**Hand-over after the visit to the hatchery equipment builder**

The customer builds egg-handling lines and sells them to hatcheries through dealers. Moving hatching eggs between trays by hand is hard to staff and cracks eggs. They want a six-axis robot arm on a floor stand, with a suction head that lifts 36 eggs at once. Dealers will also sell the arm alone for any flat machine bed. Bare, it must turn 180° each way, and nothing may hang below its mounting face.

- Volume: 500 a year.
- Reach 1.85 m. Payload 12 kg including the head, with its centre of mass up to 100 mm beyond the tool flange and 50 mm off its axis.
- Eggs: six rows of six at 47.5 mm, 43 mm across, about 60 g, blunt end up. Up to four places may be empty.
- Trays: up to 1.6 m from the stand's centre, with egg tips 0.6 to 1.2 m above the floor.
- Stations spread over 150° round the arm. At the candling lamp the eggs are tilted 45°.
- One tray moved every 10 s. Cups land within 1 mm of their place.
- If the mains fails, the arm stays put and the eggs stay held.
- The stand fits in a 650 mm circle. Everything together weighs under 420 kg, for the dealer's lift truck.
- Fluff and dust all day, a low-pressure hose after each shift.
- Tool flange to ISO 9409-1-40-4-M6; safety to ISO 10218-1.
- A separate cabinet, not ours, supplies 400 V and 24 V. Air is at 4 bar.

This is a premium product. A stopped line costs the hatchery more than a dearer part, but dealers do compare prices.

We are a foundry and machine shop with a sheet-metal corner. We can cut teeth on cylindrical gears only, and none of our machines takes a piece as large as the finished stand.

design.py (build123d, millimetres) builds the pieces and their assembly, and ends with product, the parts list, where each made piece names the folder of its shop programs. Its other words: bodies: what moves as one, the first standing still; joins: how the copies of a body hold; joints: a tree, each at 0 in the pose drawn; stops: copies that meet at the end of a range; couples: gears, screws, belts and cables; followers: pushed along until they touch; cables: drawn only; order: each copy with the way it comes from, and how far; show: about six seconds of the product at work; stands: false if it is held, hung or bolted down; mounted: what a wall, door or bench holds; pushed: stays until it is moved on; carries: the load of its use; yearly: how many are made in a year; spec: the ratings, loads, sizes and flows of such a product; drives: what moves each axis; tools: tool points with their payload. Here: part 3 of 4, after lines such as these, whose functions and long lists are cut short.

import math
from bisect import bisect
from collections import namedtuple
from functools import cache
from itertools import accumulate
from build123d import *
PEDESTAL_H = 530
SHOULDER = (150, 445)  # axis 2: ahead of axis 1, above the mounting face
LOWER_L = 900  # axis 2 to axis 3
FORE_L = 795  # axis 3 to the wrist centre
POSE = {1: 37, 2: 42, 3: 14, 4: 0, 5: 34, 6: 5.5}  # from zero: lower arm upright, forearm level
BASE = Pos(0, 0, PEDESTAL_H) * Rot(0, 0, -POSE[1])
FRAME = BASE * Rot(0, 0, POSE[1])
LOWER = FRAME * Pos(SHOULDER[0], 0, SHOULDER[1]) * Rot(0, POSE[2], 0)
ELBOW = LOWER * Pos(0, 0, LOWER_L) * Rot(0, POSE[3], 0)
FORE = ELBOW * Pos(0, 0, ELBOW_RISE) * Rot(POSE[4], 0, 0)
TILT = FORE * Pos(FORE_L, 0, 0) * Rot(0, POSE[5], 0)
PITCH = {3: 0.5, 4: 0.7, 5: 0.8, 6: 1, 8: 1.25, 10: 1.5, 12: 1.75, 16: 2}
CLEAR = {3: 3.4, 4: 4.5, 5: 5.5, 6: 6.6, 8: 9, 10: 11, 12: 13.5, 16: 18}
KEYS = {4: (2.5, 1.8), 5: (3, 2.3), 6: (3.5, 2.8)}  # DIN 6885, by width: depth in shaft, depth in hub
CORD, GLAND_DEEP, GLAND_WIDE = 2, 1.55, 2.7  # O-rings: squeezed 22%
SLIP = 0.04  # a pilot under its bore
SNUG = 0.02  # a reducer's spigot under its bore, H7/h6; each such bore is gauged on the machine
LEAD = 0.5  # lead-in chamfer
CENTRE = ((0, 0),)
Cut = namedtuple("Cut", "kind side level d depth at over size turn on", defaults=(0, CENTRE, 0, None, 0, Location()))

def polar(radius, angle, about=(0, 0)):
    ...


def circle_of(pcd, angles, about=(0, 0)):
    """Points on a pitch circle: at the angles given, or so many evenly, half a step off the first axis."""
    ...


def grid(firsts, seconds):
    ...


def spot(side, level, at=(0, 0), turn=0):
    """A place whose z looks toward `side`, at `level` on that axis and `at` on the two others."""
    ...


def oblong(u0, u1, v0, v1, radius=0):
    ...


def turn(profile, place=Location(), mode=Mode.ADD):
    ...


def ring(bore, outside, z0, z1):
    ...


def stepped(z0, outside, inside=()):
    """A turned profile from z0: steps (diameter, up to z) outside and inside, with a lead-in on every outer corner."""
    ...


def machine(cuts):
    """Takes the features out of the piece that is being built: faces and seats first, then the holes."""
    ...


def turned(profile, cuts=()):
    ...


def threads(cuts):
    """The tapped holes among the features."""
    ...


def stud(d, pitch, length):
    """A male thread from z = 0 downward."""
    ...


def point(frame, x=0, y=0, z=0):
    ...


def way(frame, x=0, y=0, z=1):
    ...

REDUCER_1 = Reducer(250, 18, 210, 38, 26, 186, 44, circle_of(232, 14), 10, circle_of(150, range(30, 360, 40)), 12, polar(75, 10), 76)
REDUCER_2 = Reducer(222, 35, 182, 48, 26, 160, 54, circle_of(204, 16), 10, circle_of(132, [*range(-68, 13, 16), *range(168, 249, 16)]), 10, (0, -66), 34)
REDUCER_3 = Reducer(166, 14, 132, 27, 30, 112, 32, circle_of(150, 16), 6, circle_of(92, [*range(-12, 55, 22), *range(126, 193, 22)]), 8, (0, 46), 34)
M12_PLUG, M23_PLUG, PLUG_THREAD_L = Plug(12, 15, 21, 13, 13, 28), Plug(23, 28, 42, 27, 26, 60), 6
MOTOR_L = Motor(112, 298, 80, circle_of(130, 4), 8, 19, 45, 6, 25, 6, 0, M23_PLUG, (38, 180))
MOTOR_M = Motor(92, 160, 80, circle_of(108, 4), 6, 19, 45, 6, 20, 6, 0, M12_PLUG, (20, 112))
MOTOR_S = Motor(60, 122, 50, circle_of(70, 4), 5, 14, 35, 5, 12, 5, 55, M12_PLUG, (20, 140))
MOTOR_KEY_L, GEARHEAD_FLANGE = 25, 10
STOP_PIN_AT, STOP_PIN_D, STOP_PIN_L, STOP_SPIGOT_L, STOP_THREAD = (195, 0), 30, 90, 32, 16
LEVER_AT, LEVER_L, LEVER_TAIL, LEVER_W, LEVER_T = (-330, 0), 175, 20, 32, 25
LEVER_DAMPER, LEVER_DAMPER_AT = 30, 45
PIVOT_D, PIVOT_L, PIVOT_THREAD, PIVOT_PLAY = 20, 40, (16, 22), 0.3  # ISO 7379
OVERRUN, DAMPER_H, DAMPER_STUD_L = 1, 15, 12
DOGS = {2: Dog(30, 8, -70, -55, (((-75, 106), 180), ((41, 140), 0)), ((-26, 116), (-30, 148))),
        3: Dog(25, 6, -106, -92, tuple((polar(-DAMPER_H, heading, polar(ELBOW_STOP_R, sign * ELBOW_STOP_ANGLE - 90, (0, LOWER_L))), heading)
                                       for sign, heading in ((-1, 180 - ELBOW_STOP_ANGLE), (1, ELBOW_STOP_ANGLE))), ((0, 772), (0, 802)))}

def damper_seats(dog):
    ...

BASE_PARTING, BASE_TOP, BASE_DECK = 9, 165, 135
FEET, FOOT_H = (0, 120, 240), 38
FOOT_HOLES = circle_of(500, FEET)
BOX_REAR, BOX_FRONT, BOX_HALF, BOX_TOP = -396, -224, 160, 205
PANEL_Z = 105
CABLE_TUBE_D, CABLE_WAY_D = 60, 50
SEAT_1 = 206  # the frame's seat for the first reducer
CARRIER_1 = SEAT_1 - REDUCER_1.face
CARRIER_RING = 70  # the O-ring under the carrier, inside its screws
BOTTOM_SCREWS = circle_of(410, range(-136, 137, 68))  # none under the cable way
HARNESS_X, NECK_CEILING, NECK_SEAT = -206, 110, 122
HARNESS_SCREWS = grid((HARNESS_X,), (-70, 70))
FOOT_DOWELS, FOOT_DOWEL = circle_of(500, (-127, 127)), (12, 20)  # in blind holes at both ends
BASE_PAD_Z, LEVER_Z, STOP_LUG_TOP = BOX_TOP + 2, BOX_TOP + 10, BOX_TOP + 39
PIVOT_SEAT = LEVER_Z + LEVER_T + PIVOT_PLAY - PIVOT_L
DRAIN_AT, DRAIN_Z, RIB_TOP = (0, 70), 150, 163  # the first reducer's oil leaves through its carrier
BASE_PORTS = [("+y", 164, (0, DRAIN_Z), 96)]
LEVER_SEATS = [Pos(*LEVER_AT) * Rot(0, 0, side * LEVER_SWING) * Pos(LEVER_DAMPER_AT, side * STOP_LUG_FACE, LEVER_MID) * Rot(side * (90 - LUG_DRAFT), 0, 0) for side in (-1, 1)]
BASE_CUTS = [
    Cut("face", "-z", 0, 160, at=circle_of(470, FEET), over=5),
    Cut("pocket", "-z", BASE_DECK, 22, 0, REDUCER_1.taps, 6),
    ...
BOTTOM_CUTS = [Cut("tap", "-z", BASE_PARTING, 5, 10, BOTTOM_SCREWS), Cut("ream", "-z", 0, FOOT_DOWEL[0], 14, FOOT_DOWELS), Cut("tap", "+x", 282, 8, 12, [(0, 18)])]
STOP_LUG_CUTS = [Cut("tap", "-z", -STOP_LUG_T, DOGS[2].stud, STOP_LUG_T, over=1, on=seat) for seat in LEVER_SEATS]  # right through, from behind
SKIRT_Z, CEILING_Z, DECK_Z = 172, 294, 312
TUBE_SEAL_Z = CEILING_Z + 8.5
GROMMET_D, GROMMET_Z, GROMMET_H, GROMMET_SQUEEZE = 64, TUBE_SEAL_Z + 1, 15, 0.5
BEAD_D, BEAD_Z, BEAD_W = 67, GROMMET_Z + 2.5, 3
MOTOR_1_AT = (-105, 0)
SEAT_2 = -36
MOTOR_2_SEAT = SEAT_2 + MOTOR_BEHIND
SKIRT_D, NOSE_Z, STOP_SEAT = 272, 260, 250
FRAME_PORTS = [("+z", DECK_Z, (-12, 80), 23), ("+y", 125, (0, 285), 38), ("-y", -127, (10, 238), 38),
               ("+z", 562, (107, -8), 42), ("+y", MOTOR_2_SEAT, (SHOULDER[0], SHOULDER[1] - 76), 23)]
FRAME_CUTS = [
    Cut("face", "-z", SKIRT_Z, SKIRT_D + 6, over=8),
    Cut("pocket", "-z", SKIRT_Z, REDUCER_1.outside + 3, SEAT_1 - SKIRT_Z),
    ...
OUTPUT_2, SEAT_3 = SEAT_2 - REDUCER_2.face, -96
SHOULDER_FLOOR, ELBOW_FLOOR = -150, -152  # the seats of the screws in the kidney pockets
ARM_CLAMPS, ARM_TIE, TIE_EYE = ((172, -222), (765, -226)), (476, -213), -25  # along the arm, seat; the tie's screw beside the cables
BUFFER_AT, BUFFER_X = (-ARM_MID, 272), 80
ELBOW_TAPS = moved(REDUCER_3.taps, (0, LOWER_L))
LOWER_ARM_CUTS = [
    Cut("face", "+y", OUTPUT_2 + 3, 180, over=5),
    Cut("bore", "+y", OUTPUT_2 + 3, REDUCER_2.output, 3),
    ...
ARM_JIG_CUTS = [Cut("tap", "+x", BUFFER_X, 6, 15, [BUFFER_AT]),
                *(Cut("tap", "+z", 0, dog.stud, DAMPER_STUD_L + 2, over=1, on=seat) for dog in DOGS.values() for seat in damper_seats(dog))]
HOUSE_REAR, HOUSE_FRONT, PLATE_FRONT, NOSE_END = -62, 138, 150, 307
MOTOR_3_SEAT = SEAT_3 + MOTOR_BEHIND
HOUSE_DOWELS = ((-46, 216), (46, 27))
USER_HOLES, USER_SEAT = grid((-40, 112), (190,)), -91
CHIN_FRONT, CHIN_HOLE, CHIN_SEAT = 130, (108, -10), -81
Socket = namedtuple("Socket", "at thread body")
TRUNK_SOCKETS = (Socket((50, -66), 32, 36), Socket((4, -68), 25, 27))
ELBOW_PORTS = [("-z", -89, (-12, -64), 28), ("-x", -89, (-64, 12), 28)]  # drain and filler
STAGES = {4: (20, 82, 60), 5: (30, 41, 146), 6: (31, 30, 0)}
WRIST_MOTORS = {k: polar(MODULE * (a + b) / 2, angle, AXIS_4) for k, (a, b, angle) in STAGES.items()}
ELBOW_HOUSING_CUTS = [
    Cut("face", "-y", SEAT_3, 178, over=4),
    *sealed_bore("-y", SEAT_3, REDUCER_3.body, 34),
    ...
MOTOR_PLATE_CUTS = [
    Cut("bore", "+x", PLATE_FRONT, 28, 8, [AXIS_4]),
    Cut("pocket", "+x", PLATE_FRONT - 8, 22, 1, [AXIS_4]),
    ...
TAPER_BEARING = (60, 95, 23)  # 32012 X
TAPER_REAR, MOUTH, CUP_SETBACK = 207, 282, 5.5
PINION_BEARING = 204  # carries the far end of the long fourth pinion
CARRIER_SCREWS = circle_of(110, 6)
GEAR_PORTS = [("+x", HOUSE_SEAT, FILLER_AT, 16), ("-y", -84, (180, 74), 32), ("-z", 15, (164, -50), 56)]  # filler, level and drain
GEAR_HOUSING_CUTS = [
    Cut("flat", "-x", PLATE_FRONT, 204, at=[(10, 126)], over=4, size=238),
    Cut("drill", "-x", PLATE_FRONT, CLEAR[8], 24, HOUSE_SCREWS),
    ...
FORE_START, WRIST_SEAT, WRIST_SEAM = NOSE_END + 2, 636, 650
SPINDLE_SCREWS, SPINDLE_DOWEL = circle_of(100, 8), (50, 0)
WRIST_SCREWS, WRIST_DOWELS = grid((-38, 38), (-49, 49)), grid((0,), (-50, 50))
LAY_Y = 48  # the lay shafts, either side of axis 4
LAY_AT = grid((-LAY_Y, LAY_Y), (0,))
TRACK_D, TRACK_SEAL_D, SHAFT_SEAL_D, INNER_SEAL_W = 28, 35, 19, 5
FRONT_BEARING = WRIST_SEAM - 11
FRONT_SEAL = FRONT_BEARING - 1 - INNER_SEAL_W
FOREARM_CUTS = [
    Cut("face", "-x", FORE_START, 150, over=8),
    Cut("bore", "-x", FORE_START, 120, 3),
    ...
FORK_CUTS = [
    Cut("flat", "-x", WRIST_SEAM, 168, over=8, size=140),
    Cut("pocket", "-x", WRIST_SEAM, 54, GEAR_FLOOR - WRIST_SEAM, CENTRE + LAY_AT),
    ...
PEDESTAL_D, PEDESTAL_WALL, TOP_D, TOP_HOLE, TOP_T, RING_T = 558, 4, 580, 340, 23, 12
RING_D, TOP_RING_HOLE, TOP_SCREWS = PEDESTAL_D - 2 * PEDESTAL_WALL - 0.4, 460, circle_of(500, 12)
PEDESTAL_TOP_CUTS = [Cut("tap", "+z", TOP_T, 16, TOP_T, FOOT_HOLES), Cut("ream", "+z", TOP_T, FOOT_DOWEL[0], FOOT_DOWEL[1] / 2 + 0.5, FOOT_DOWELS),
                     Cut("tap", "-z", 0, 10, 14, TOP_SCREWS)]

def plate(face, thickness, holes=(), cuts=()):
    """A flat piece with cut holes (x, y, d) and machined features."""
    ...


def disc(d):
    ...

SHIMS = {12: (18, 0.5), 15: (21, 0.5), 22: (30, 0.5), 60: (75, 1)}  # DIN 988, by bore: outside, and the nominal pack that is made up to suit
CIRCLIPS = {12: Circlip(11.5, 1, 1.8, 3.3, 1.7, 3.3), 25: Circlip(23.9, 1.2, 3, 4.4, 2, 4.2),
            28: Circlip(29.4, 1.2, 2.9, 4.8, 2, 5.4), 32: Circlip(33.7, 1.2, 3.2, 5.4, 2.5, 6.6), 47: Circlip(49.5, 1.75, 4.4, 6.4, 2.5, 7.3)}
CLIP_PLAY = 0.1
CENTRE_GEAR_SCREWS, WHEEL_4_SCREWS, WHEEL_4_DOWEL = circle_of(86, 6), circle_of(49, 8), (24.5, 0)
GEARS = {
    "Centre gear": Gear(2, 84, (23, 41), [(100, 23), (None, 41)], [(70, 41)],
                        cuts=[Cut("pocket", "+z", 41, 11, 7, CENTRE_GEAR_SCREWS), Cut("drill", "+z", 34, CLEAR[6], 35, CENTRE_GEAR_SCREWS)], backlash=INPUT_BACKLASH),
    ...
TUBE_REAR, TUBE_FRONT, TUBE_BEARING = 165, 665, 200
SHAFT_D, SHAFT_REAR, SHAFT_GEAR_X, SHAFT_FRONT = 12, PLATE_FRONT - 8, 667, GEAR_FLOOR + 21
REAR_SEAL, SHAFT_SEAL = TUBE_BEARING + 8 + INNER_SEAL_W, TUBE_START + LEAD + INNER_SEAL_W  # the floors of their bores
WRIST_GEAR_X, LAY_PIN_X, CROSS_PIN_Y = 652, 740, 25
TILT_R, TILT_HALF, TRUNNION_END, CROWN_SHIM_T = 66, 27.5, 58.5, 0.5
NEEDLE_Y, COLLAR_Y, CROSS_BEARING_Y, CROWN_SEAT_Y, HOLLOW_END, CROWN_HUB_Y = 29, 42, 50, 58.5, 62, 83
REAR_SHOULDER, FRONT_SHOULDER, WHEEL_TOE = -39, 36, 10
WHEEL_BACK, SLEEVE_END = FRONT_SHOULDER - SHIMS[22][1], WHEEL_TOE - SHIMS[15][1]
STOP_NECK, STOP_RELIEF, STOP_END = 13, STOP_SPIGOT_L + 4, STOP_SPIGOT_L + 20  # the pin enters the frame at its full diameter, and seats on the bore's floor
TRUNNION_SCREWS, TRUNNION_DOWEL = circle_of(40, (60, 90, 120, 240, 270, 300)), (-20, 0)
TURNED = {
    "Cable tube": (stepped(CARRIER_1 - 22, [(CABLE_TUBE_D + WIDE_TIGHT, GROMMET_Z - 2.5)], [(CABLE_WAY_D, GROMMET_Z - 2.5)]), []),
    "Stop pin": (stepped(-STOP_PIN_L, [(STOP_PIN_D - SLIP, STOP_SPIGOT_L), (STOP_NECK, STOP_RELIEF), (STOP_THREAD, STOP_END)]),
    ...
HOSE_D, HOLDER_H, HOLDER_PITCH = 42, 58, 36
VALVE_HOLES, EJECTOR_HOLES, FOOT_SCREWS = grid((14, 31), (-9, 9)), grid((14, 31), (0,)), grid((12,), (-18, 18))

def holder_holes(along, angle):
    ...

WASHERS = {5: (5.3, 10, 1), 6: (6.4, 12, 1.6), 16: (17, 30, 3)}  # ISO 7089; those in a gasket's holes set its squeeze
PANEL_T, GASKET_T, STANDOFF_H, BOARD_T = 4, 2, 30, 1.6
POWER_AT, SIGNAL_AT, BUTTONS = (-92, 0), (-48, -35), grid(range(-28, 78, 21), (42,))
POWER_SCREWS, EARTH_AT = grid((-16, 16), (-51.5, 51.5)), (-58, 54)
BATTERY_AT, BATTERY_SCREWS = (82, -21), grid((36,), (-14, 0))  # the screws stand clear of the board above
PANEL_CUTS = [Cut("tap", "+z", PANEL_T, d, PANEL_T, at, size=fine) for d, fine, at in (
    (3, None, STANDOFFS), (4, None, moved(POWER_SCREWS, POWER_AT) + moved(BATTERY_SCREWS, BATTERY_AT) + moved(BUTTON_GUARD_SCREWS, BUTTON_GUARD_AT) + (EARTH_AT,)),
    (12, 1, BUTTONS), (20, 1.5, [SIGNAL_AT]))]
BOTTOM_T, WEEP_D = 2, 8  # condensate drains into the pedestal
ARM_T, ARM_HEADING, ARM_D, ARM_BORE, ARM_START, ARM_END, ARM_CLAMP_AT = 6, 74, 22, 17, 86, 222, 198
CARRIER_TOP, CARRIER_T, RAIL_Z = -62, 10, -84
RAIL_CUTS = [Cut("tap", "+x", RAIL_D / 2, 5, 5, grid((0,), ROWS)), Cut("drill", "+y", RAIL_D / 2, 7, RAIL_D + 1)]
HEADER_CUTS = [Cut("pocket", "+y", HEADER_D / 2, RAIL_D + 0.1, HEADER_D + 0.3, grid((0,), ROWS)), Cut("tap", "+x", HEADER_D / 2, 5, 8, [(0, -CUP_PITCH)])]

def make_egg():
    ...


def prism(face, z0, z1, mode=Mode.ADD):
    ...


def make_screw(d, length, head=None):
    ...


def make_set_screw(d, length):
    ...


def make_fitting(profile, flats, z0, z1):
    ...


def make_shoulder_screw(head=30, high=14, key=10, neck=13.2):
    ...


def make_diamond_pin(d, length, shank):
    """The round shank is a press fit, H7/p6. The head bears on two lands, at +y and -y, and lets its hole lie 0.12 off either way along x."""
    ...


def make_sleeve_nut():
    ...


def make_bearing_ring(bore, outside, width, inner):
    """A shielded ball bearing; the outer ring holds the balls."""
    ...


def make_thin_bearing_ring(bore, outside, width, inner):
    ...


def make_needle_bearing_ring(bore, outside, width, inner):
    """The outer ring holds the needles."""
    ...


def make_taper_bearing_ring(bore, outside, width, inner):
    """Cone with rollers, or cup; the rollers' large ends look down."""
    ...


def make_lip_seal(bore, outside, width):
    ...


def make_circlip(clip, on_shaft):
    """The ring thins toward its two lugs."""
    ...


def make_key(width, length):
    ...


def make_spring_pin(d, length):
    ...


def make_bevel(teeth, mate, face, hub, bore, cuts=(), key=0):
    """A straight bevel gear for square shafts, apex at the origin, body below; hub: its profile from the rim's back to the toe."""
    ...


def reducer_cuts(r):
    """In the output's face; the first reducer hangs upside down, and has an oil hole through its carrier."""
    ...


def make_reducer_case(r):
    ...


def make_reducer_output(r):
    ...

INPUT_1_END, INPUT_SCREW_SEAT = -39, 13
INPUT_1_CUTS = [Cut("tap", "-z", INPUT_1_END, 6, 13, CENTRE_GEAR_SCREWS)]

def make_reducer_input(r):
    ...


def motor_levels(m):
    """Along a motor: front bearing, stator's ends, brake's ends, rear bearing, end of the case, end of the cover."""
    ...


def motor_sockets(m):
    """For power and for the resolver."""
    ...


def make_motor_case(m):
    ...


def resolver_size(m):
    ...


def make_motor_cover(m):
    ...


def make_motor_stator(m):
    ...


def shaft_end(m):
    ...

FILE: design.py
def keyed_shaft(m, profile):
    with BuildPart() as shaft:
        collar = -5 if m.head else -8
        turn([(0, -m.reach), (m.shaft - 1, -m.reach), (m.shaft, LEAD - m.reach), (m.shaft, collar), (profile[0][0], collar), *profile])
        add(spot("+x", m.shaft / 2 - KEYS[m.key][0], (0, (collar - m.reach) / 2), 90) * make_key(m.key, MOTOR_KEY_L))
        machine([shaft_end(m)])
    return shaft.part


def make_motor_rotor(m):
    """Shaft, magnets, brake disc and the resolver's rotor."""
    front, start, end, brake, _, rear, case, top = motor_levels(m)
    j, core, wide = m.journal - SLIP, round(0.5 * m.side) - 1.2, round(0.045 * m.length)
    steps = [(j, front + wide + 0.03), (j + 4, start), (core, end), (j + 4, brake - 3), (m.side - 22, brake - 0.2), (j + 4, rear - 0.03), (j, case + 2), (j + 8, top - 6)]
    if m.head:
        return turned(stepped(m.head - 25, [(8, m.head - 2), *steps]))
    return keyed_shaft(m, [p for (d, z), (wider, _) in zip(steps, steps[1:] + [(0, 0)]) for p in ((d, z), (wider, z))])


def make_gearhead_case(m=MOTOR_S):
    half = m.side / 2
    with BuildPart() as case:
        turn(stepped(-3, [(m.pilot - SNUG, 0), (m.side - 2, m.head)], [(17.06, 20), (42, 46), (14, m.head)]))
        prism(oblong(-half, half, -half, half, 5) - disc(m.pilot - 2), 0, GEARHEAD_FLANGE)
        machine([Cut("drill", "+z", GEARHEAD_FLANGE, CLEAR[m.screw], GEARHEAD_FLANGE, m.holes)])
    return case.part


def make_gearhead_output(m=MOTOR_S):
    return keyed_shaft(m, [(17, 20.03), (40, 20.03), (40, 45.97), (8.2, 45.97), (8.2, 29), (0, 29)])


def make_motor_plug(size):
    with BuildPart() as plug:
        turn(stepped(-PLUG_THREAD_L, [(size.thread, 0), (size.ring, size.high)]))
        turn(stepped(0, [(size.outlet, size.reach)]), spot("+x", 0, (0, size.out)))
    return plug.part


HOLDER_CUTS = [Cut("tap", "-z", 0, 6, 15.5, circle_of(HOLDER_PITCH, (0, 180)))]


def make_hose_holder(swivel=0, end=False):
    with BuildPart() as holder:
        prism(oblong(-26, 26, -15, 15, 8), 0, 21)
        turn(ring(0, 29, 21, 30))
        prism(Rot(0, 0, swivel) * oblong(-40, 40, -9, 9, 3), HOLDER_H - 8, HOLDER_H + 8)  # hinge and catch
        across = Rot(0, 0, swivel) * spot("+y", 0, (0, HOLDER_H))
        turn([(0, -22), (58, -22, 3), (60, -13), (70, -13, 3), (70, -4), (64, 0), (70, 4), (70, 13, 3), (60, 13), (58, 22, 3), (0, 22)], across)
        turn(ring(0, HOSE_D, -10 if end else -23, 23), across, Mode.SUBTRACT)
        if end:
            turn(stepped(-34, [(30, -20)]), across)
        machine(HOLDER_CUTS)
    return holder.part


CLAMP_H, CLAMP_PITCH, TRUNK_D = 24, 22, 12


def make_cable_clamp():
    return plate(oblong(-21, 21, -11, 11, 3), CLAMP_H, [(0, 0, CLEAR[6])], [Cut("drill", "+y", 11, TRUNK_D, 22, grid((-CLAMP_PITCH / 2, CLAMP_PITCH / 2), (CLAMP_H / 2,)))])


TIE_W, TIE_T, TIE_EYE_T = 4.8, 1.3, 1.9


def make_cable_tie():
    """Drawn round the two trunks, which run along y."""
    with BuildPart() as tie:
        with BuildSketch(Plane.XZ):
            with Locations((0, TRUNK_D / 2 + TIE_T)):
                SlotCenterToCenter(TRUNK_D, TRUNK_D + 2 * TIE_T)
                SlotCenterToCenter(TRUNK_D, TRUNK_D, mode=Mode.SUBTRACT)
        extrude(amount=TIE_W / 2, both=True)
        prism(oblong(-TRUNK_D - 6, -TRUNK_D - 0.4, -4, 4), 0, 9)  # head
        prism(oblong(TIE_EYE - 5.3, -TRUNK_D - 2, -5.3, 5.3, 4), 0, TIE_EYE_T)
        machine([Cut("drill", "+z", TIE_EYE_T, 5.3, TIE_EYE_T, [(TIE_EYE, 0)])])
    return tie.part


# The six cables in axis 1: diameter, and place round the tube's axis
RISERS = ((10, 165), (7, 110), (10, 55), (7, 0), (TRUNK_D, 230), (TRUNK_D, 295))
RISER_R = 15
# They are robot torsion cables with PUR sheaths, for +-360 degrees a metre. Between clamp and grommet they lie greased and untied in a loop
# round the base's drum, which spreads the twist and gives slack. They are gripped untwisted with axis 1 at zero, the middle of its range
LOOP_BEND, LOOP_IN = 65, 135  # the radius on which the bundle curls in and rises, and the side from which it reaches the axis
LOOP_R, LOOP_Z = LOOP_BEND * (1 + math.sqrt(2)), BASE_PARTING + RISER_R + TRUNK_D / 2
LOOP_LAY = [polar(RISER_R, angle - LOOP_IN + 90) for _, angle in RISERS]  # each cable's place in the lying bundle: inward, upward
HARNESS_HOLES = [(round(2.2 * inward), round(70 + upward)) for inward, upward in LOOP_LAY]
HARNESS_CUTS = [Cut("tap", "+z", NECK_CEILING, 6, 15, HARNESS_SCREWS), *(Cut("drill", "+x", HARNESS_X + 10, d, 20, [at]) for (d, _), at in zip(RISERS, HARNESS_HOLES))]


def make_cable_grommet():
    top = GROMMET_Z + GROMMET_H
    with BuildPart() as grommet:
        turn(stepped(GROMMET_Z, [(GROMMET_D + 2 * GROMMET_SQUEEZE, BEAD_Z), (BEAD_D, BEAD_Z + BEAD_W), (GROMMET_D + 2 * GROMMET_SQUEEZE, top)]))
        machine([Cut("drill", "+z", top, d, GROMMET_H, [polar(RISER_R, angle)]) for d, angle in RISERS])
    return grommet.part


def make_clamp_half():
    return plate(oblong(-26, 26, -18, 18, 3), 25, holder_holes(0, 0), [Cut("drill", "+y", 18, ARM_D, 36, [(0, -0.5)])])


def make_block(blocks, cuts=()):
    """A bought unit's outside: rounded blocks (x0, x1, y0, y1, z0, z1)."""
    with BuildPart() as unit:
        for *plan, z0, z1 in blocks:
            prism(oblong(*plan, 2), z0, z1)
        machine(cuts)
    return unit.part


# ================================================================ the list of pieces
WHITE, BLACK = "#ecebe4 paint", "black paint"
IRON, CAST_ALU, BAR_ALU, STEEL, ALLOY, GEAR_STEEL = "ductile iron", "aluminium A356", "aluminium 6061-T6", "mild steel S235", "alloy steel 42CrMo4", "case-hardening steel 16MnCr5"
PIECES, MAKERS = {}, {}


def made(material, finish, *names, **more):
    for name in names:
        folder = name.lower().replace(" ", "_")
        PIECES[name], MAKERS[name] = {"folder": folder, "material": material, "finish": finish, **more}, globals()["make_" + folder]


def bought(name, sold_as, maker, *sizes, **more):
    PIECES[name], MAKERS[name] = {"bought": sold_as, **more}, lambda: maker(*sizes)
    return name


made(STEEL, WHITE, "Floor ring", "Pedestal shell", "Top ring", "Pedestal top", "Bottom plate", "Connector plate", "Cable guard")
made(IRON, WHITE, "Base", "Frame")
made(CAST_ALU, WHITE, "Lower arm", "Elbow housing", "Rear cover", "Side cover", "Gear housing", "Forearm", "Fork")
made(BAR_ALU, WHITE, "Motor plate", "Wrist cover", "Button guard")
made(BAR_ALU, "aluminium", "Seal carrier")
made("aluminium 7075-T6", WHITE, "Tilt body")
made(GEAR_STEEL, "steel", *GEARS)
made(ALLOY, "steel", "Spindle", "Drive tube", "Lay shaft", "Cross shaft", "Drive trunnion", "Hollow trunnion")
made("hardened shaft steel", "steel", "Drive shaft")
made(ALLOY, "nickel", "Tool flange")
made("steel C45", "steel", "Cable tube", "Cup spacer", "Flange sleeve", "Gear spacer")
made(ALLOY, "zinc steel", "Stop pin", threads=[{"male": True, "d": STOP_THREAD, "pitch": PITCH[STOP_THREAD], "from": [0, 0, STOP_RELIEF], "to": [0, 0, STOP_END]}])
made("structural steel S355", "zinc steel", "Stop lever")
made("structural steel S355", BLACK, "Base bracket", "Frame bracket", "Saddle", "Elbow bracket", "Hose arm plate")  # for 250 N on a holder
made(STEEL, BLACK, "Hose arm")
made("stainless steel 304", "stainless steel", "Head bracket", "Crown shim")
made("rubber NBR", "black rubber", "Plate gasket", "Rear gasket", "Buffer")
made("FR4", "green", "Brake board", "Measuring board")
made("acrylic", "clear", "Carrier plate", "Cross bar")
made("acrylic", "#ecd9d2 plastic", "Rail", "Header")
made("silicone", "#c4222e plastic", "End plug")
made("silicone", "#f2700c plastic", "Suction cup")
for piece, features in {"Base": BASE_CUTS + BOTTOM_CUTS + STOP_LUG_CUTS, "Frame": FRAME_CUTS, "Lower arm": LOWER_ARM_CUTS + ARM_JIG_CUTS, "Elbow housing": ELBOW_HOUSING_CUTS, "Gear housing": GEAR_HOUSING_CUTS,
                        "Forearm": FOREARM_CUTS, "Fork": FORK_CUTS, "Pedestal top": PEDESTAL_TOP_CUTS, "Connector plate": PANEL_CUTS, "Motor plate": MOTOR_PLATE_CUTS,
                        "Rail": RAIL_CUTS, "Header": HEADER_CUTS, "Wrist gear": GEARS["Wrist gear"].cuts, **{name: cuts for name, (_, cuts) in TURNED.items()}}.items():
    if threads(features):
        PIECES[piece]["threads"] = threads(features)

BRIGHT = {"material": "steel", "finish": "bright steel"}
PLASTIC = {"material": "PA6", "finish": "black plastic"}
RUBBER = {"material": "rubber FKM", "finish": "black rubber"}
BRASS = {"material": "brass", "finish": "nickel"}

for k, r, sold_as, kg in ((1, REDUCER_1, "cycloidal reducer 120C, hollow, 36.75 to 1, 1176 N m, peak 2940, with main bearings for a tilting moment of 3920 N m", 19.5),
                          (2, REDUCER_2, "cycloidal reducer 125N, 161 to 1, 1225 N m, with main bearings", 13.9),
                          (3, REDUCER_3, "cycloidal reducer 42N, 126 to 1, 412 N m, with main bearings", 6.3)):
    bought(f"Reducer {k} case", sold_as, make_reducer_case, r, material="steel", finish=WHITE, grams=round(340 * kg))
    bought(f"Reducer {k} output", sold_as, make_reducer_output, r, **BRIGHT, grams=round(520 * kg), threads=threads(reducer_cuts(r)))
    bought(f"Reducer {k} input", sold_as, make_reducer_input, r, **BRIGHT, grams=540 if k == 1 else 240, threads=threads(INPUT_1_CUTS) if k == 1 else [])
    bought(f"Reducer {k} main bearing", sold_as, turned, ring(r.output - 24, r.output + 1, 0, 12), **BRIGHT, grams=min(round(50 * kg), 700))
    bought(f"Reducer {k} seal", sold_as, make_lip_seal, r.output - 1.6, r.output + 12, 7, **RUBBER, grams=round(3 * kg))

MOTORS = {"Main motor": (MOTOR_L, "AC servo motor 400 V 2.8 kW, 9 N m, peak 26, 5000 rpm, with 24 V brake and resolver", 11.5),
          "Elbow motor": (MOTOR_M, "AC servo motor 400 V 1.2 kW, 4 N m, peak 12, 5000 rpm, with 24 V brake and resolver", 4.8),
          "Wrist motor": (MOTOR_S, "AC servo motor 400 V 0.4 kW, 1.27 N m, peak 3.8, 6000 rpm, with 24 V brake, resolver and planetary gearbox 10 to 1, 15 N m, peak 24", 1.2)}
for kind, (m, sold_as, kg) in MOTORS.items():
    level = motor_levels(m)
    bought(f"{kind} case", sold_as, make_motor_case, m, material="aluminium", finish=WHITE, grams=round(220 * kg), threads=threads(motor_sockets(m)))
    bought(f"{kind} cover", sold_as, make_motor_cover, m, material="aluminium", finish=WHITE, grams=round(40 * kg))
    bought(f"{kind} stator", sold_as, make_motor_stator, m, material="laminated steel and copper", finish="copper", grams=round(380 * kg))
    bought(f"{kind} rotor", sold_as, make_motor_rotor, m, **BRIGHT, grams=round(230 * kg), threads=[] if m.head else threads([shaft_end(m)]))
    bought(f"{kind} brake", sold_as, turned, ring(m.journal + 6, m.side - 14, *level[3:5]), material="steel", finish="zinc steel", grams=round(90 * kg))
    bought(f"{kind} resolver", sold_as, turned, ring(m.journal + 9, resolver_size(m), level[6], level[7] - 6), material="steel", finish="copper", grams=round(20 * kg))
    bought(f"{kind} bearing", sold_as, turned, ring(m.journal, m.journal + 16, 0, round(0.045 * m.length)), **BRIGHT, grams=round(10 * kg))
bought("Gearhead case", MOTORS["Wrist motor"][1], make_gearhead_case, material="steel", finish="blackened steel", grams=600)
bought("Gearhead output", MOTORS["Wrist motor"][1], make_gearhead_output, **BRIGHT, grams=300, threads=threads([shaft_end(MOTOR_S)]))

# Matched, lapped sets from a gear maker's catalogue, since the shop has no bevel generator
CROWN, CROWN_PINION, FINAL, FINAL_PINION = 64, 16, 27, 18
CROWN_SET, FINAL_SET = "hardened bevel gear, module 1.5, 4 to 1 set", "hardened bevel gear, module 1.5, 1.5 to 1 set"
CROWN_WEB, CROWN_SEAT, CROWN_DISH, CROWN_HUB = (LAY_Y - y for y in (TRUNNION_END + CROWN_SHIM_T, CROWN_SEAT_Y, HOLLOW_END + 1, CROWN_HUB_Y))
CROWN_BOSS = SHIMS[12][0]  # it turns inside the lugs of the trunnion's circlip
bought("Lay pinion", f"{CROWN_SET}, 16 teeth", make_bevel, CROWN_PINION, CROWN, 11, [(18, -49), (18, -61), (12, -61), (12, -38)], 12,
       [Cut("drill", "+x", 10, 4, 20, [(0, LAY_PIN_X - FORE_L)])], **BRIGHT, grams=40)
bought("Tilt crown wheel", f"{CROWN_SET}, 64 teeth, flanged", make_bevel, CROWN, CROWN_PINION, 11, [(92, -19), (25, -19), (25, CROWN_WEB), (68, CROWN_WEB)], 25,
       [Cut("drill", "-z", -19, CLEAR[5], 9, TRUNNION_SCREWS), Cut("ream", "-z", -19, 6, 9, [TRUNNION_DOWEL])], **BRIGHT, grams=380)
bought("Cross crown wheel", f"{CROWN_SET}, 64 teeth, keyed", make_bevel, CROWN, CROWN_PINION, 11,
       [(92, -19), (70, -22), (28, -22), (28, CROWN_HUB), (12, CROWN_HUB), (12, CROWN_SEAT), (CROWN_BOSS, CROWN_SEAT), (CROWN_BOSS, CROWN_DISH), (58, CROWN_DISH), (68, CROWN_WEB)],
       12, (), 4, **BRIGHT, grams=520)
bought("Cross pinion", f"{FINAL_SET}, 18 teeth", make_bevel, FINAL_PINION, FINAL, 8, [(18, -22), (18, 1 - NEEDLE_Y), (15.6, -NEEDLE_Y), (12, -NEEDLE_Y), (12, -14.5)], 12,
       [Cut("drill", "+x", 10, 4, 20, [(0, -CROSS_PIN_Y)])], **BRIGHT, grams=30)
bought("Flange wheel", f"{FINAL_SET}, 27 teeth", make_bevel, FINAL, FINAL_PINION, 8,
       [(30, -17), (30, -WHEEL_BACK), (22, -WHEEL_BACK), (22, -WHEEL_BACK - 1), (15, -WHEEL_BACK - 1), (15, -WHEEL_TOE), (21, -WHEEL_TOE)], 15, (), 5, **BRIGHT, grams=115)  # its spigot centres the shim

BEARINGS = {"6001": (12, 28, 8, 22), "6002": (15, 32, 9, 30), "6005": (25, 47, 12, 80), "6201": (12, 32, 10, 37), "6805": (25, 37, 7, 22),
            "6810": (50, 65, 7, 52), "32012": (*TAPER_BEARING, 590), "NA4901": (12, 24, 13, 26)}  # bore, outside, width, grams
OPEN_BEARINGS = {"6810": ("ball bearing 61810, 50 x 65 x 7", make_thin_bearing_ring), "32012": ("taper roller bearing 32012 X, 60 x 95 x 23", make_taper_bearing_ring),
                 "NA4901": ("needle roller bearing NA4901 with inner ring, 12 x 24 x 13, 9.4 kN", make_needle_bearing_ring)}
for code, (*size, grams) in BEARINGS.items():
    sold_as, maker = OPEN_BEARINGS.get(code, (f"BEARING {code}", make_bearing_ring))
    for part in ("inner", "outer"):
        bought(f"Bearing {code} {part} ring", sold_as, maker, *size, part == "inner", **BRIGHT, grams=round(grams * (0.35 if (part == "inner") != (code in ("6810", "32012")) else 0.65)))
for name, size in {"Tube seal": (60, 80, 8), "Spindle seal": (70, 90, 10), "Trunnion seal": (50, 60, 5), "Flange seal": (30, 47, 7),
                   "Drive tube seal": (TRACK_D, TRACK_SEAL_D, INNER_SEAL_W), "Drive shaft seal": (SHAFT_D, SHAFT_SEAL_D, INNER_SEAL_W)}.items():
    bought(name, "rotary shaft seal {} x {} x {}, type A, fkm".format(*size), make_lip_seal, *size, **RUBBER)
bought("End cap", "sealing end cap 32 x 7, rubber-covered steel", turned, [(0, 7), (32, 7), (32, 0), (28, 0), (28, 5.5), (0, 5.5)], material="rubber NBR", finish=WHITE)
for d, clip in CIRCLIPS.items():
    kind = "shaft circlip DIN 471" if clip.groove < d else "bore circlip DIN 472"
    bought(f"Circlip {d}", f"{kind} {d} x {clip.t}, groove {clip.groove} x {clip.t + CLIP_PLAY:g}", make_circlip, clip, clip.groove < d,
           material="spring steel", finish="blackened steel", flexible=True)
bought("Spring pin", "slotted spring pin ISO 8752 4 x 18, heavy duty, 11.24 kN", make_spring_pin, 4, 18, material="spring steel", finish="blackened steel")
for d, length in ((6, 16), (6, 30), FOOT_DOWEL):
    bought(f"Dowel {d}x{length}", f"ISO2338 {d}x{length}", turned, stepped(0, [(d, length)]))
# Where a pilot or a round dowel already locates a piece, a diamond pin clocks it and takes up the scatter of their distance
for d, length, shank in ((6, 16, 8), (6, 28, 20), (6, 30, 9), (*FOOT_DOWEL, FOOT_DOWEL[1] / 2)):
    bought(f"Diamond pin {d}x{length}", f"diamond locating pin, hardened and ground: shank {d} p6 x {shank:g}, head {d - SLIP:g} x {length - shank:g}",
           make_diamond_pin, d, length, shank, **BRIGHT)
for bore, (outside, t) in SHIMS.items():
    bought(f"Shim {bore}", f"shim ring {bore} x {outside} x {t}, steel, DIN 988", turned, ring(bore + 0.1, outside, 0, t), material="steel", finish="steel")
bought("Shoulder screw", f"shoulder screw {PIVOT_D} x {PIVOT_L}, M{PIVOT_THREAD[0]}, ISO 7379, 12.9", make_shoulder_screw, material="alloy steel 12.9", finish="blackened steel",
       threads=[{"male": True, "d": PIVOT_THREAD[0], "pitch": PITCH[PIVOT_THREAD[0]], "from": [0, 0, -4], "to": [0, 0, -PIVOT_THREAD[1]]}])
for dog in DOGS.values():
    sold_as = f"stop buffer {dog.damper} x {DAMPER_H}, polyurethane rubber 90 Shore A on a steel plate, one stud M{dog.stud} x {DAMPER_STUD_L}"
    bought(f"Damper {dog.damper} plate", sold_as, turned, stepped(-DAMPER_STUD_L, [(dog.stud, 0), (dog.damper, 2)]), material="steel", finish="zinc steel",
           threads=stud(dog.stud, PITCH[dog.stud], DAMPER_STUD_L))
    bought(f"Damper {dog.damper} pad", sold_as, turned, [(0, 2), (dog.damper, 2), (dog.damper, DAMPER_H, 2), (0, DAMPER_H)], material="rubber", finish="black rubber")
bought("Sleeve nut", "sleeve nut M4 x 10, flat head 12, hexagon socket 3, steel", make_sleeve_nut, material="steel", finish="zinc steel",
       threads=threads([Cut("tap", "-z", -CARRIER_T, 4, 7.5)]))
bought("Lock washer M4", "spring lock washer M4, DIN 127 B, 4.1 x 7.6 x 0.9", lambda: plate(disc(7.6) - oblong(0, 4, -0.3, 0.3), 0.9, [(0, 0, 4.1)]),
       material="spring steel", finish="zinc steel")
END_WASHERS, HARD_WASHERS, PAD_WASHERS = {4: (4.3, 16, 2), 5: (5.3, 18, 2.5), 6: (6.4, 25, 4)}, {8: (8.4, 15, 1.6), 10: (10.5, 18, 1.6)}, {6: (6.4, 18, 1.6)}
for kind, sold_as, table in (("Washer", "ISO7089 M{}", WASHERS), ("End washer", "shaft end washer M{}, {} x {} x {}", END_WASHERS),
                             ("Hard washer", "small washer ISO 7092 M{}, 300 HV", HARD_WASHERS), ("Large washer", "large washer ISO 7093 M{}", PAD_WASHERS)):
    for d, (bore, outside, t) in table.items():
        bought(f"{kind} M{d}", sold_as.format(d, bore, outside, t), turned, ring(bore, outside, 0, t), material="steel", finish="zinc steel")
bought("Blanking screw", "ISO4026 M8x8", make_set_screw, 8, 8, finish="blackened steel")
bought("Earth lug", "ring terminal M4 for 2.5 mm2, with toothed washer", lambda: plate(oblong(-4, 4, -14, 4, 2), 2, [(0, 0, 4.3)]), material="copper", finish="tin")
bought("Cable bush", "snap bushing, grommet for a 50 mm hole", turned,
       [(47, -10), (CABLE_WAY_D - 1, -10), (CABLE_WAY_D, -8), (CABLE_WAY_D, 0), (53.5, 0), (53.5, 3), (47, 3, 2.5)], **PLASTIC)
bought("Cable grommet", f"slit multi-cable sealing grommet for a {GROMMET_D} mm hole, two cables each of 7, 10 and 12 mm, IP67", make_cable_grommet, material="rubber NBR", finish="black rubber")
bought("Harness clamp", "split strain relief block, cord grip for six cables, brass inserts", make_block, [(HARNESS_X - 10, HARNESS_X + 10, -80, 80, 43, NECK_CEILING)], HARNESS_CUTS,
       **PLASTIC, threads=threads(HARNESS_CUTS))
bought("Oil plug", "screw plug DIN908 M10x1, steel, hexagon socket 5, with bonded seal", make_screw, 10, 8, (14, 5, 3), material="steel", finish=WHITE, threads=stud(10, 1, 8))
for name, sold_as, size, grams in (("Power plug", "angled M23 motor plug with cord grip for 7.5 to 12 mm, keyed, 3 + PE + 2 poles, 630 V 28 A", M23_PLUG, 160),
                                   ("Small power plug", "angled M12 power plug, M-coded, moulded cord grip, 5 + PE poles, 630 V 8 A", M12_PLUG, 25),
                                   ("Resolver plug", "angled M12 plug, A-coded, moulded cord grip, 8 poles, shielded", M12_PLUG, 25)):
    bought(name, sold_as, make_motor_plug, size, **PLASTIC, grams=grams, threads=stud(size.thread, 1, PLUG_THREAD_L))
for name, insert, (_, thread, body), grams in (("Trunk power connector", "shell 28, 21 + PE poles, 500 V 13 A", TRUNK_SOCKETS[0], 150),
                                               ("Trunk signal connector", "M23, 19 poles, shielded, 100 V 8 A", TRUNK_SOCKETS[1], 90),
                                               ("Round connector", "M17, 6 poles, shielded, 60 V 3 A", Socket(SIGNAL_AT, 20, 23), 70)):
    bought(name, f"round bulkhead connector with its plug and cord grip, keyed, {insert}, fixing thread M{thread} x 1.5", make_fitting,
           stepped(-10, [(thread, 0), (body, 30)]), body + 2, 0, 5, **BRASS, grams=grams, threads=stud(thread, 1.5, 10))
bought("Power socket", "heavy-duty bulkhead connector, size 16B, 32 + PE poles, 500 V 16 A", make_block,
       [(-22, 22, -57, 57, 0, 4), (-21, 21, -46, 46, 4, 29), (-17, 17, -42, 42, -22, 0)], [Cut("drill", "+z", 4, CLEAR[4], 4, POWER_SCREWS)],
       material="aluminium", finish="grey paint", grams=260)
bought("Brake button", "sealed push button M12, 24 V 5 A", make_fitting, stepped(-18, [(10, -8), (12, 0), (13, 3), (9, 6)]), 15, 0, 3, **BRASS, grams=10, threads=stud(12, 1, 8))
bought("Battery", "lithium backup battery pack 7.2 V 2.6 Ah, with protection", make_block, [(-28, 28, -20, 20, 0, 18), (20, 41, -20, 6, 0, 4)],
       [Cut("drill", "+z", 4, CLEAR[4], 4, BATTERY_SCREWS)], material="ABS", finish="blue plastic", grams=60)
bought("Standoff", "hexagon standoff M3 x 30, male and female", make_fitting, [(0, -4), (3, -4), (3, 0), (5, 0), (5, STANDOFF_H), (3, STANDOFF_H), (3, 22), (0, 22)],
       5.5, 0, STANDOFF_H, **BRASS, threads=stud(3, 0.5, 4) + threads([Cut("tap", "+z", STANDOFF_H, 3, 8)]))
bought("Hose holder", "conduit holder NW36, hinged, brass inserts", make_hose_holder, **PLASTIC, grams=120, threads=threads(HOLDER_CUTS))
TOOL_SWIVEL = 150
for name, swivel in (("Base end holder", 0), ("Tool end holder", TOOL_SWIVEL)):
    bought(name, f"conduit end holder NW36 with air coupling and M12 socket, set to {swivel} degrees", make_hose_holder, swivel, True, **PLASTIC, grams=190, threads=threads(HOLDER_CUTS))
bought("Wear ring", "conduit wear ring NW36, snaps into the corrugation", turned, [(HOSE_D - 1, -13), (62, -13, 8), (62, 13, 8), (HOSE_D - 1, 13)], **PLASTIC)
bought("Cable clamp", "twin cable clamp 2 x 12", make_cable_clamp, material="PA6", finish="#dcdad2 plastic")
bought("Cable tie", "screw-mount tie with an eye for M5, 4.8 wide, nylon, 220 N", make_cable_tie, **PLASTIC)
bought("Clamp half", "pipe clamp DIN 3015, 22 mm", make_clamp_half, **PLASTIC)
VALVE_CUTS = [Cut("tap", "-z", 0, 3, 7, VALVE_HOLES)]
EJECTOR_CUTS, CHECK_VALVE_L = [Cut("tap", "-z", 0, 4, 7, EJECTOR_HOLES)], 22
# Without 24 V the ejector goes on sucking; without air its check valve shuts the cups off from the silencer,
# which holds the eggs only while every cup is tight: one empty place lets them go. While air lasts, only blowing off does.
VALVE = "solenoid valve 2 x 3/2, M5, 24 V 2 W: suction normally open, blow-off normally closed"
EJECTOR = "vacuum ejector 60 l/min with silencer and check valve; filter, blow-off port and vacuum switch 24 V on the cups' side of it"
bought("Valve", VALVE, make_block, [(5, 41, -22, 22, 0, 22)], VALVE_CUTS, material="aluminium", finish="aluminium", grams=90, threads=threads(VALVE_CUTS))
bought("Valve coil", VALVE, make_block, [(3, 39, -48, -22, 1, 23)], **PLASTIC, grams=50)
bought("Ejector", EJECTOR, make_block, [(-16, 40, -11, 11, 0, 26), (-16, 10, -9, 9, 26, 36)], EJECTOR_CUTS, material="aluminium", finish="aluminium", grams=110, threads=threads(EJECTOR_CUTS))
bought("Ejector silencer", EJECTOR, turned, stepped(0, [(16, 22)]), material="PP", finish="yellow plastic", grams=5)
bought("Ejector check valve", EJECTOR, make_fitting, stepped(0, [(12, CHECK_VALVE_L)], [(4, CHECK_VALVE_L - 10), (6, CHECK_VALVE_L)]), 13, 0, 8, **BRASS, grams=15)
bought("Vacuum fitting", "vacuum push-in fitting M5 for 6 mm tube", make_fitting, stepped(-4, [(5, 0), (11.8, 19)], [(2.5, 4), (6, 19)]), 12, 0, 4,
       **BRASS, threads=stud(5, 0.8, 4))
bought("Stem", "hose barb M5 for 6 mm, 0.8 mm orifice, stainless", make_fitting, [(0.8, -3.5), (5, -3.5), (5, 0), (8, 0), (8, 3), (6, 3), (6, 7), (7, 7), (5.6, 11), (0.8, 11)],
       9, 0, 3, material="stainless steel 303", finish="stainless steel", threads=stud(5, 0.8, 3.5))

bought("Egg", "hatching egg", make_egg, material="egg", finish="#d9a566 paint", grams=58, prop=True)

# ================================================================ assembly: each call places copies and gives its step of the order
PLACES, BODIES, JOINS = {}, {"base": []}, []
FLIP = Rot(180, 0, 0)


def put(piece, body, *places, travel=60, side=1):
    """Copies that come in along their own z, from above (side 1) or from below (-1)."""
    first = len(PLACES.setdefault(piece, []))
    PLACES[piece] += places
    names = [f"{piece}-{first + k + 1}" for k in range(len(places))]
    BODIES.setdefault(body, []).extend(names)
    return {"put": names, "from": way(places[0], z=side), "travel": travel}


def together(*steps):
    return {**steps[0], "put": [name for step in steps for name in step["put"]]}


def joined(step, kind, *others):
    JOINS.extend([name, other, kind] for name in step["put"] for other in others)
    return step


def round_corner(step, first, then):
    """The step's copies leave their place by `first`, and then sideways."""
    return {"put": step["put"], "path": [[first * v for v in step["from"]], [120 * v for v in then]]}


def last(piece):
    return f"{piece}-{len(PLACES[piece])}"


def group(name, steps, direction, travel):
    return [{"group": name, "steps": steps}, {"put": ["@" + name], "from": direction, "travel": travel}]


def spots(frame, side, level, points=CENTRE, angle=0):
    return [frame * spot(side, level, at, angle) for at in points]


def screws(d, length, body, places, finish="zinc steel"):
    return put(bought(f"Screw M{d}x{length}", f"ISO4762 M{d}x{length}", make_screw, d, length, finish=finish), body, *places, travel=length + 15)


def bearing(code, place, inner, outer, side=1, travel=80):
    """Both rings; inner and outer: the body of each, and the copy that it is pressed to."""
    return together(*(joined(put(f"Bearing {code} {part} ring", body, place, side=side, travel=travel), "press", *holder)
                      for part, (body, *holder) in (("inner", inner), ("outer", outer))))


def key(shaft, k, body, place):
    seat = [cut for cut in TURNED[shaft][1] if cut.kind == "slot"][k]
    name = bought(f"Key {seat.d}x{seat.size}", f"parallel key DIN6885 A {seat.d} x {seat.d} x {seat.size}, steel C45", make_key, seat.d, seat.size, **BRIGHT)
    return put(name, body, place * spot("+x", seat.level - seat.depth, seat.at[0], 90), travel=8)


def end_screw(d, length, body, place, travel=30):
    return [put(f"End washer M{d}", body, place, travel=travel), {**screws(d, length, body, [up(place, END_WASHERS[d][2])]), "travel": travel}]


def hub_screws(d, length, places):
    """Class 12.9, on hard washers that spare the aluminium."""
    return [put(f"Hard washer M{d}", "lower arm", *places, travel=80), screws(d, length, "lower arm", [up(p, HARD_WASHERS[d][2]) for p in places], WHITE)]


def oil_plugs(body, frame, ports):
    return [put("Oil plug", body, frame * spot(side, level, at), travel=70) for side, level, at, _ in ports]


def dowel(body, place, holder, side=1):
    return joined(put("Dowel 6x16", body, place, side=side), "press", holder)


def diamond_pin(size, body, place, locator, holder, side=1):
    """Its lands lie across the line to the pilot or round dowel at `locator`."""
    x, y, _ = point(place.inverse() * locator)
    return joined(put(f"Diamond pin {size}", body, place * Rot(0, 0, math.degrees(math.atan2(y, x))), side=side), "press", holder)


def damper(d, body, place):
    """It comes with its rubber bonded to the plate."""
    stud_plate = put(f"Damper {d} plate", body, place, travel=20)
    return together(stud_plate, joined(put(f"Damper {d} pad", body, place), "glue", *stud_plate["put"]))


def o_ring(bore, body, face):
    """In its recess under a face that looks along z."""
    name = bought(f"O-ring {bore}", f"ORING {bore}x{CORD}", lambda: Part() + Solid.make_torus((bore + CORD) / 2, CORD / 2), **RUBBER)
    return put(name, body, up(face, -GLAND_DEEP / 2))


def reducer(k, r, place, case, output, travel=120):
    return together(put(f"Reducer {k} case", case, place, travel=travel), put(f"Reducer {k} output", output, OUTPUT_PLACES[k]),
                    put(f"Reducer {k} main bearing", case, *(place * Pos(0, 0, z) for z in (8 - r.back, r.front - 28))),
                    put(f"Reducer {k} seal", case, place * Pos(0, 0, r.front) * FLIP))


def input_gear(k):
    """The reducer's input gear is keyed and screwed to the motor's shaft, and goes in and out with the motor."""
    return [put(f"Reducer {k} input", f"rotor {k}", REDUCER_PLACES[k]), screws(6, 30, f"rotor {k}", [up(REDUCER_PLACES[k], INPUT_SCREW_SEAT)])]


OUTLETS = {}  # by axis: where the cables leave the power plug and the resolver's


def motor(k, kind, body, place, plugs, shaft):
    """A whole motor, and its two plugs; plugs and shaft: how case and key are turned."""
    m, case, turning = MOTORS[kind][0], place * Rot(0, 0, plugs), place * Rot(0, 0, shaft)
    level = motor_levels(m)
    parts = [put(f"{kind} {part}", body, case) for part in ("case", "cover", "stator", "brake", "resolver")]
    parts += [put(f"{kind} bearing", body, case * Pos(0, 0, level[0]), case * Pos(0, 0, level[5])), put(f"{kind} rotor", f"rotor {k}", turning)]
    if m.head:
        parts += [put("Gearhead case", body, case), put("Gearhead output", f"pinion {k}", turning)]
    seats = [case * spot("+y", socket.level, *socket.at, 90) for socket in motor_sockets(m)]
    OUTLETS[k] = [seat * Pos(plug.reach, 0, plug.out) for seat, plug in zip(seats, (m.plug, M12_PLUG))]
    names = ("Power plug" if m.plug is M23_PLUG else "Small power plug", "Resolver plug")
    steps = [together(*parts), *(put(name, body, seat, travel=20) for name, seat in zip(names, seats))]
    return steps if m.head else [*steps, o_ring(m.pilot + 3, body, place * FLIP)]


def mate(angle, teeth, others, line):
    """How a spur gear stands that meshes with one at `angle`, from which it lies toward `line`."""
    return line + 180 + 180 / others - (angle - line) * teeth / others


CROWN_RATIO, FINAL_RATIO, WRIST_TEETH = CROWN / CROWN_PINION, FINAL / FINAL_PINION, GEARS["Wrist gear"].teeth
PINION_1_TURN = mate(0, GEARS["Centre gear"].teeth, GEARS["Pinion 1"].teeth, 180)
CROSS_TURN = 5.5 * 360 / FINAL_PINION - POSE[6] * FINAL_RATIO  # this tooth lines up both gears at the forearm's end, for the wrist to slide on
LAY_TURN = {5: 180 + 180 / CROWN_PINION - POSE[5] * CROWN_RATIO, 6: 180 / CROWN_PINION - (180 - POSE[5] + CROSS_TURN) * CROWN_RATIO}
WHEEL_TURN = {4: 0, 5: mate(LAY_TURN[5], WRIST_TEETH, WRIST_TEETH, 0), 6: mate(LAY_TURN[6], WRIST_TEETH, WRIST_TEETH, 180)}
PINION_TURN = {k: mate(WHEEL_TURN[k], wheel, pinion, line) for k, (pinion, wheel, line) in STAGES.items()}

REDUCER_PLACES = {1: FRAME * spot("-z", SEAT_1), 2: FRAME * spot("-y", SEAT_2, SHOULDER), 3: ELBOW * spot("-y", SEAT_3)}
OUTPUT_PLACES = {1: BASE * spot("-z", SEAT_1), 2: LOWER * spot("-y", SEAT_2), 3: LOWER * spot("-y", SEAT_3, (0, LOWER_L))}
MOTOR_PLACES = {1: FRAME * spot("+z", DECK_Z, MOTOR_1_AT), 2: FRAME * spot("+y", MOTOR_2_SEAT, SHOULDER), 3: ELBOW * spot("+y", MOTOR_3_SEAT),
                **{k: ELBOW * spot("-x", HOUSE_FRONT, at) for k, at in WRIST_MOTORS.items()}}
ALONG = FORE * spot("+x", 0)  # z along axis 4
TUBE, SHAFT = (ALONG * Rot(0, 0, WHEEL_TURN[k]) for k in (5, 6))
LAY = {k: FORE * spot("+x", 0, at, LAY_TURN[k]) for k, at in zip((5, 6), LAY_AT)}
RIGHT, LEFT = TILT * spot("-y", 0), TILT * spot("+y", 0)
CROSS = LEFT * Rot(0, 0, -CROSS_TURN)
BORE_6 = TILT * spot("+x", 0)
FLANGE = BORE_6 * Rot(0, 0, -POSE[6])
LEVER = BASE * Pos(*LEVER_AT, LEVER_Z)
PANEL = BASE * spot("+x", BOX_REAR - WASHERS[6][2], (0, PANEL_Z))  # z = 0: the plate's inner face
UP, DOWN, TO_LEFT, TO_RIGHT = [0, 0, 1], [0, 0, -1], way(FRAME, 0, 1, 0), way(FRAME, 0, -1, 0)


def up(frame, z):
    return frame * Pos(0, 0, z)


# ---- pedestal, base and axis 1
FOOT_PINS = spots(BASE, "+z", -FOOT_DOWEL[1] / 2, FOOT_DOWELS)
ORDER = [
    put("Floor ring", "base", up(BASE, -PEDESTAL_H)),
    joined(put("Pedestal shell", "base", up(BASE, -PEDESTAL_H)), "weld", "Floor ring-1"),  # MIG fillets
    joined(put("Top ring", "base", up(BASE, -TOP_T - RING_T)), "weld", "Pedestal shell-1"),
    joined(put("Pedestal top", "base", up(BASE, -TOP_T)), "glue", "Top ring-1"),  # the epoxy bed is drawn without thickness
    *[{"put": step["put"], "path": [[0, 0, -40], [120 * v for v in way(BASE, -x, -y, 0)], [0, 0, -PEDESTAL_H]]}  # through the floor ring, before it is anchored
      for x, y in TOP_SCREWS for seat in [BASE * spot("-z", -TOP_T - RING_T, (x, y))]
      for step in (put("Hard washer M10", "base", seat), screws(10, 25, "base", [up(seat, HARD_WASHERS[10][2])]))],
    joined(put("Dowel 12x20", "base", FOOT_PINS[0]), "press", "Pedestal top-1"),
    diamond_pin("12x20", "base", FOOT_PINS[1], FOOT_PINS[0], "Pedestal top-1"),
    *group("turret", [
        put("Frame", "frame", FRAME),
        joined(put("Tube seal", "frame", FRAME * spot("-z", TUBE_SEAL_Z), travel=160), "press", "Frame-1"),
        put("Stop pin", "frame", FRAME * Pos(*STOP_PIN_AT, STOP_SEAT), side=-1),
        o_ring(REDUCER_1.body, "frame", REDUCER_PLACES[1]),
        *group("first reducer", [
            together(reducer(1, REDUCER_1, REDUCER_PLACES[1], "frame", "base"), put("Reducer 1 input", "centre gear", REDUCER_PLACES[1])),
            put("Centre gear", "centre gear", up(FRAME, SEAT_1 - INPUT_1_END)),
            screws(6, 45, "centre gear", spots(FRAME, "+z", SEAT_1 - INPUT_1_END + 34, CENTRE_GEAR_SCREWS)),
            diamond_pin("6x16", "base", BASE * spot("-z", CARRIER_1 + 8, REDUCER_1.dowel), BASE, "Reducer 1 output-1"),
        ], DOWN, 160),
        screws(10, 35, "frame", spots(REDUCER_PLACES[1], "+z", REDUCER_1.flange, REDUCER_1.holes), WHITE),
        *group("foot", [
            put("Base", "base", BASE),
            joined(put("Cable tube", "base", BASE), "press", "Base-1"),  # with retaining compound, which seals it
            joined(put("Cable bush", "base", BASE * spot("-z", CARRIER_1 - 22)), "press", "Cable tube-1"),
            o_ring(CARRIER_RING, "base", up(BASE, CARRIER_1)),
            o_ring(10, "base", BASE * Pos(*DRAIN_AT, CARRIER_1)),
            *oil_plugs("base", BASE, BASE_PORTS),
        ], DOWN, 200),
        screws(12, 45, "base", spots(BASE, "-z", BASE_DECK, REDUCER_1.taps)),
        # The harness is drawn in here, and its loop is laid from below while the drum is open.
        joined(put("Cable grommet", "frame", FRAME, travel=25), "snap", "Frame-1"),
        {**put("Harness clamp", "base", BASE, travel=230), "from": way(PANEL, z=-1)},
        screws(6, 25, "base", spots(BASE, "+z", NECK_SEAT, HARNESS_SCREWS), WHITE),
        put("Bottom plate", "base", BASE * spot("-z", BASE_PARTING)),
        screws(5, 10, "base", spots(BASE, "-z", BASE_PARTING - BOTTOM_T, BOTTOM_SCREWS)),
    ], UP, 100),
    put("Washer M16", "base", *spots(BASE, "+z", FOOT_H, FOOT_HOLES)),
    screws(16, 60, "base", spots(BASE, "+z", FOOT_H + WASHERS[16][2], FOOT_HOLES), "blackened steel"),
    *[damper(LEVER_DAMPER, "base", BASE * seat) for seat in LEVER_SEATS],
    round_corner(put("Stop lever", "stop lever", LEVER), 2, way(BASE, -1, 0, 0)),
    put("Shoulder screw", "base", BASE * Pos(*LEVER_AT, PIVOT_SEAT)),
    *group("first motor", [
        *motor(1, "Main motor", "frame", MOTOR_PLACES[1], 0, PINION_1_TURN),
        put("Pinion 1", "rotor 1", FRAME * spot("-z", DECK_Z - 8, MOTOR_1_AT, -PINION_1_TURN)),
        *end_screw(6, 16, "rotor 1", FRAME * spot("-z", DECK_Z - 46, MOTOR_1_AT)),
    ], UP, 120),
    screws(8, 22, "frame", spots(MOTOR_PLACES[1], "+z", 12, MOTOR_L.holes)),
]

# ---- axis 2 and the lower arm
BUFFER = LOWER * spot("+x", BUFFER_X, BUFFER_AT)
ORDER += [
    o_ring(REDUCER_2.body, "frame", REDUCER_PLACES[2]),
    *group("second reducer", [  # its pin is pressed on the bench, with the output's back on the anvil
        reducer(2, REDUCER_2, REDUCER_PLACES[2], "frame", "lower arm"),
        diamond_pin("6x16", "lower arm", LOWER * spot("-y", OUTPUT_2 + 8, REDUCER_2.dowel), LOWER, "Reducer 2 output-1"),
    ], TO_RIGHT, 120),
    screws(10, 50, "frame", spots(REDUCER_PLACES[2], "+z", REDUCER_2.flange, REDUCER_2.holes), WHITE),
    *oil_plugs("frame", FRAME, FRAME_PORTS),
    *group("second motor", [*motor(2, "Main motor", "frame", MOTOR_PLACES[2], 0, 0), *input_gear(2)], TO_LEFT, 160),
    screws(8, 22, "frame", spots(MOTOR_PLACES[2], "+z", 12, MOTOR_L.holes)),
    *group("lower arm", [
        put("Lower arm", "lower arm", LOWER),
        *[damper(dog.damper, "lower arm", LOWER * seat) for dog in DOGS.values() for seat in damper_seats(dog)],
    ], TO_RIGHT, 60),
    *hub_screws(10, 75, spots(LOWER, "-y", SHOULDER_FLOOR, REDUCER_2.taps)),
    put("Buffer", "lower arm", BUFFER),
    put("Washer M6", "lower arm", BUFFER),
    put("Large washer M6", "lower arm", up(BUFFER, WASHERS[6][2])),
    screws(6, 12, "lower arm", [up(BUFFER, WASHERS[6][2] + PAD_WASHERS[6][2])]),
]

# ---- axis 3
ORDER += [
    *group("elbow", [
        put("Elbow housing", "elbow", ELBOW),
        o_ring(REDUCER_3.body, "elbow", REDUCER_PLACES[3]),
        *group("third reducer", [
            reducer(3, REDUCER_3, REDUCER_PLACES[3], "elbow", "lower arm"),
            diamond_pin("6x16", "lower arm", OUTPUT_PLACES[3] * Pos(*REDUCER_3.dowel, REDUCER_3.face - 8), OUTPUT_PLACES[3], "Reducer 3 output-1"),
        ], TO_RIGHT, 120),
        screws(6, 25, "elbow", spots(REDUCER_PLACES[3], "+z", REDUCER_3.flange, REDUCER_3.holes), WHITE),
        *group("third motor", [*motor(3, "Elbow motor", "elbow", MOTOR_PLACES[3], -90, 0), *input_gear(3)], TO_LEFT, 250),
        screws(6, 20, "elbow", spots(MOTOR_PLACES[3], "+z", 12, MOTOR_M.holes)),
        *oil_plugs("elbow", ELBOW, ELBOW_PORTS),
        put("Blanking screw", "elbow", *spots(ELBOW, "-y", USER_SEAT + 1, USER_HOLES), ELBOW * spot("-y", CHIN_SEAT + 1, CHIN_HOLE)),
        *[put(f"Trunk {kind} connector", "elbow", ELBOW * spot("+x", CHIN_FRONT, socket.at)) for kind, socket in zip(("power", "signal"), TRUNK_SOCKETS)],
    ], TO_LEFT, 80),
    *hub_screws(8, 35, spots(LOWER, "-y", ELBOW_FLOOR, ELBOW_TAPS)),
]

# ---- axis 4: gear housing, spindle, forearm and the two shafts in it, built on the bench and closed by the motor plate
# The gear rooms from here to the wrist hold fluid grease, and their flat joints take liquid sealant; neither is listed
ON_4, IN_4 = ("forearm", "Spindle-1"), ("elbow", "Gear housing-1")
WHEEL_4_X = TUBE_BEARING - GEARS["Wheel 4"].band[1]
HOUSE_PINS, WRIST_PINS = spots(ELBOW, "-x", PLATE_FRONT + 9, HOUSE_DOWELS), spots(FORE, "+x", WRIST_SEAM - 8, WRIST_DOWELS)
ORDER += [
    *group("upper arm", [
        put("Gear housing", "elbow", ELBOW),
        *oil_plugs("elbow", ELBOW, GEAR_PORTS),
        bearing("6805", ELBOW * spot("+x", PINION_BEARING, WRIST_MOTORS[4]), ("pinion 4",), IN_4, -1),  # the pinion's journal slides into it
        bearing("32012", up(ALONG, TAPER_REAR), ON_4, IN_4, travel=120),
        put("Cup spacer", "elbow", ALONG, travel=100),
        bearing("32012", up(ALONG, MOUTH) * FLIP, ON_4, IN_4, -1),
        put("Seal carrier", "elbow", ALONG),
        screws(5, 16, "elbow", spots(ALONG, "+z", MOUTH + 7, CARRIER_SCREWS)),
        joined(put("Spindle seal", "elbow", up(ALONG, MOUTH + 13) * FLIP, side=-1), "press", "Seal carrier-1"),
        *group("forearm", [
            put("Forearm", "forearm", FORE),
            dowel("forearm", WRIST_PINS[0], "Forearm-1"),
            diamond_pin("6x16", "forearm", WRIST_PINS[1], WRIST_PINS[0], "Forearm-1"),
            dowel("forearm", ALONG * Pos(*SPINDLE_DOWEL, FORE_START - 5), "Forearm-1", -1),
            put("Spindle", "forearm", ALONG, side=-1),
            screws(8, 22, "forearm", spots(ALONG, "-z", 305, SPINDLE_SCREWS)),
            diamond_pin("6x16", "forearm", ALONG * Pos(*WHEEL_4_DOWEL, TUBE_BEARING + 8) * FLIP, ALONG, "Spindle-1"),
        ], way(ALONG), 130),
        put("Drive tube", "drive tube", TUBE, travel=520),
        joined(put("Drive tube seal", "forearm", up(ALONG, REAR_SEAL) * FLIP), "press", "Spindle-1"),  # each lip looks toward its grease
        joined(put("Drive tube seal", "forearm", up(ALONG, FRONT_SEAL)), "press", "Forearm-1"),
        joined(put("Drive shaft seal", "drive tube", up(TUBE, SHAFT_SEAL) * FLIP), "press", "Drive tube-1"),
        bearing("6805", up(ALONG, TUBE_BEARING), ("drive tube", "Drive tube-1"), ON_4, -1),
        bearing("6805", up(ALONG, FRONT_BEARING), ("drive tube", "Drive tube-1"), ("forearm", "Forearm-1")),
        key("Drive tube", 0, "drive tube", TUBE),
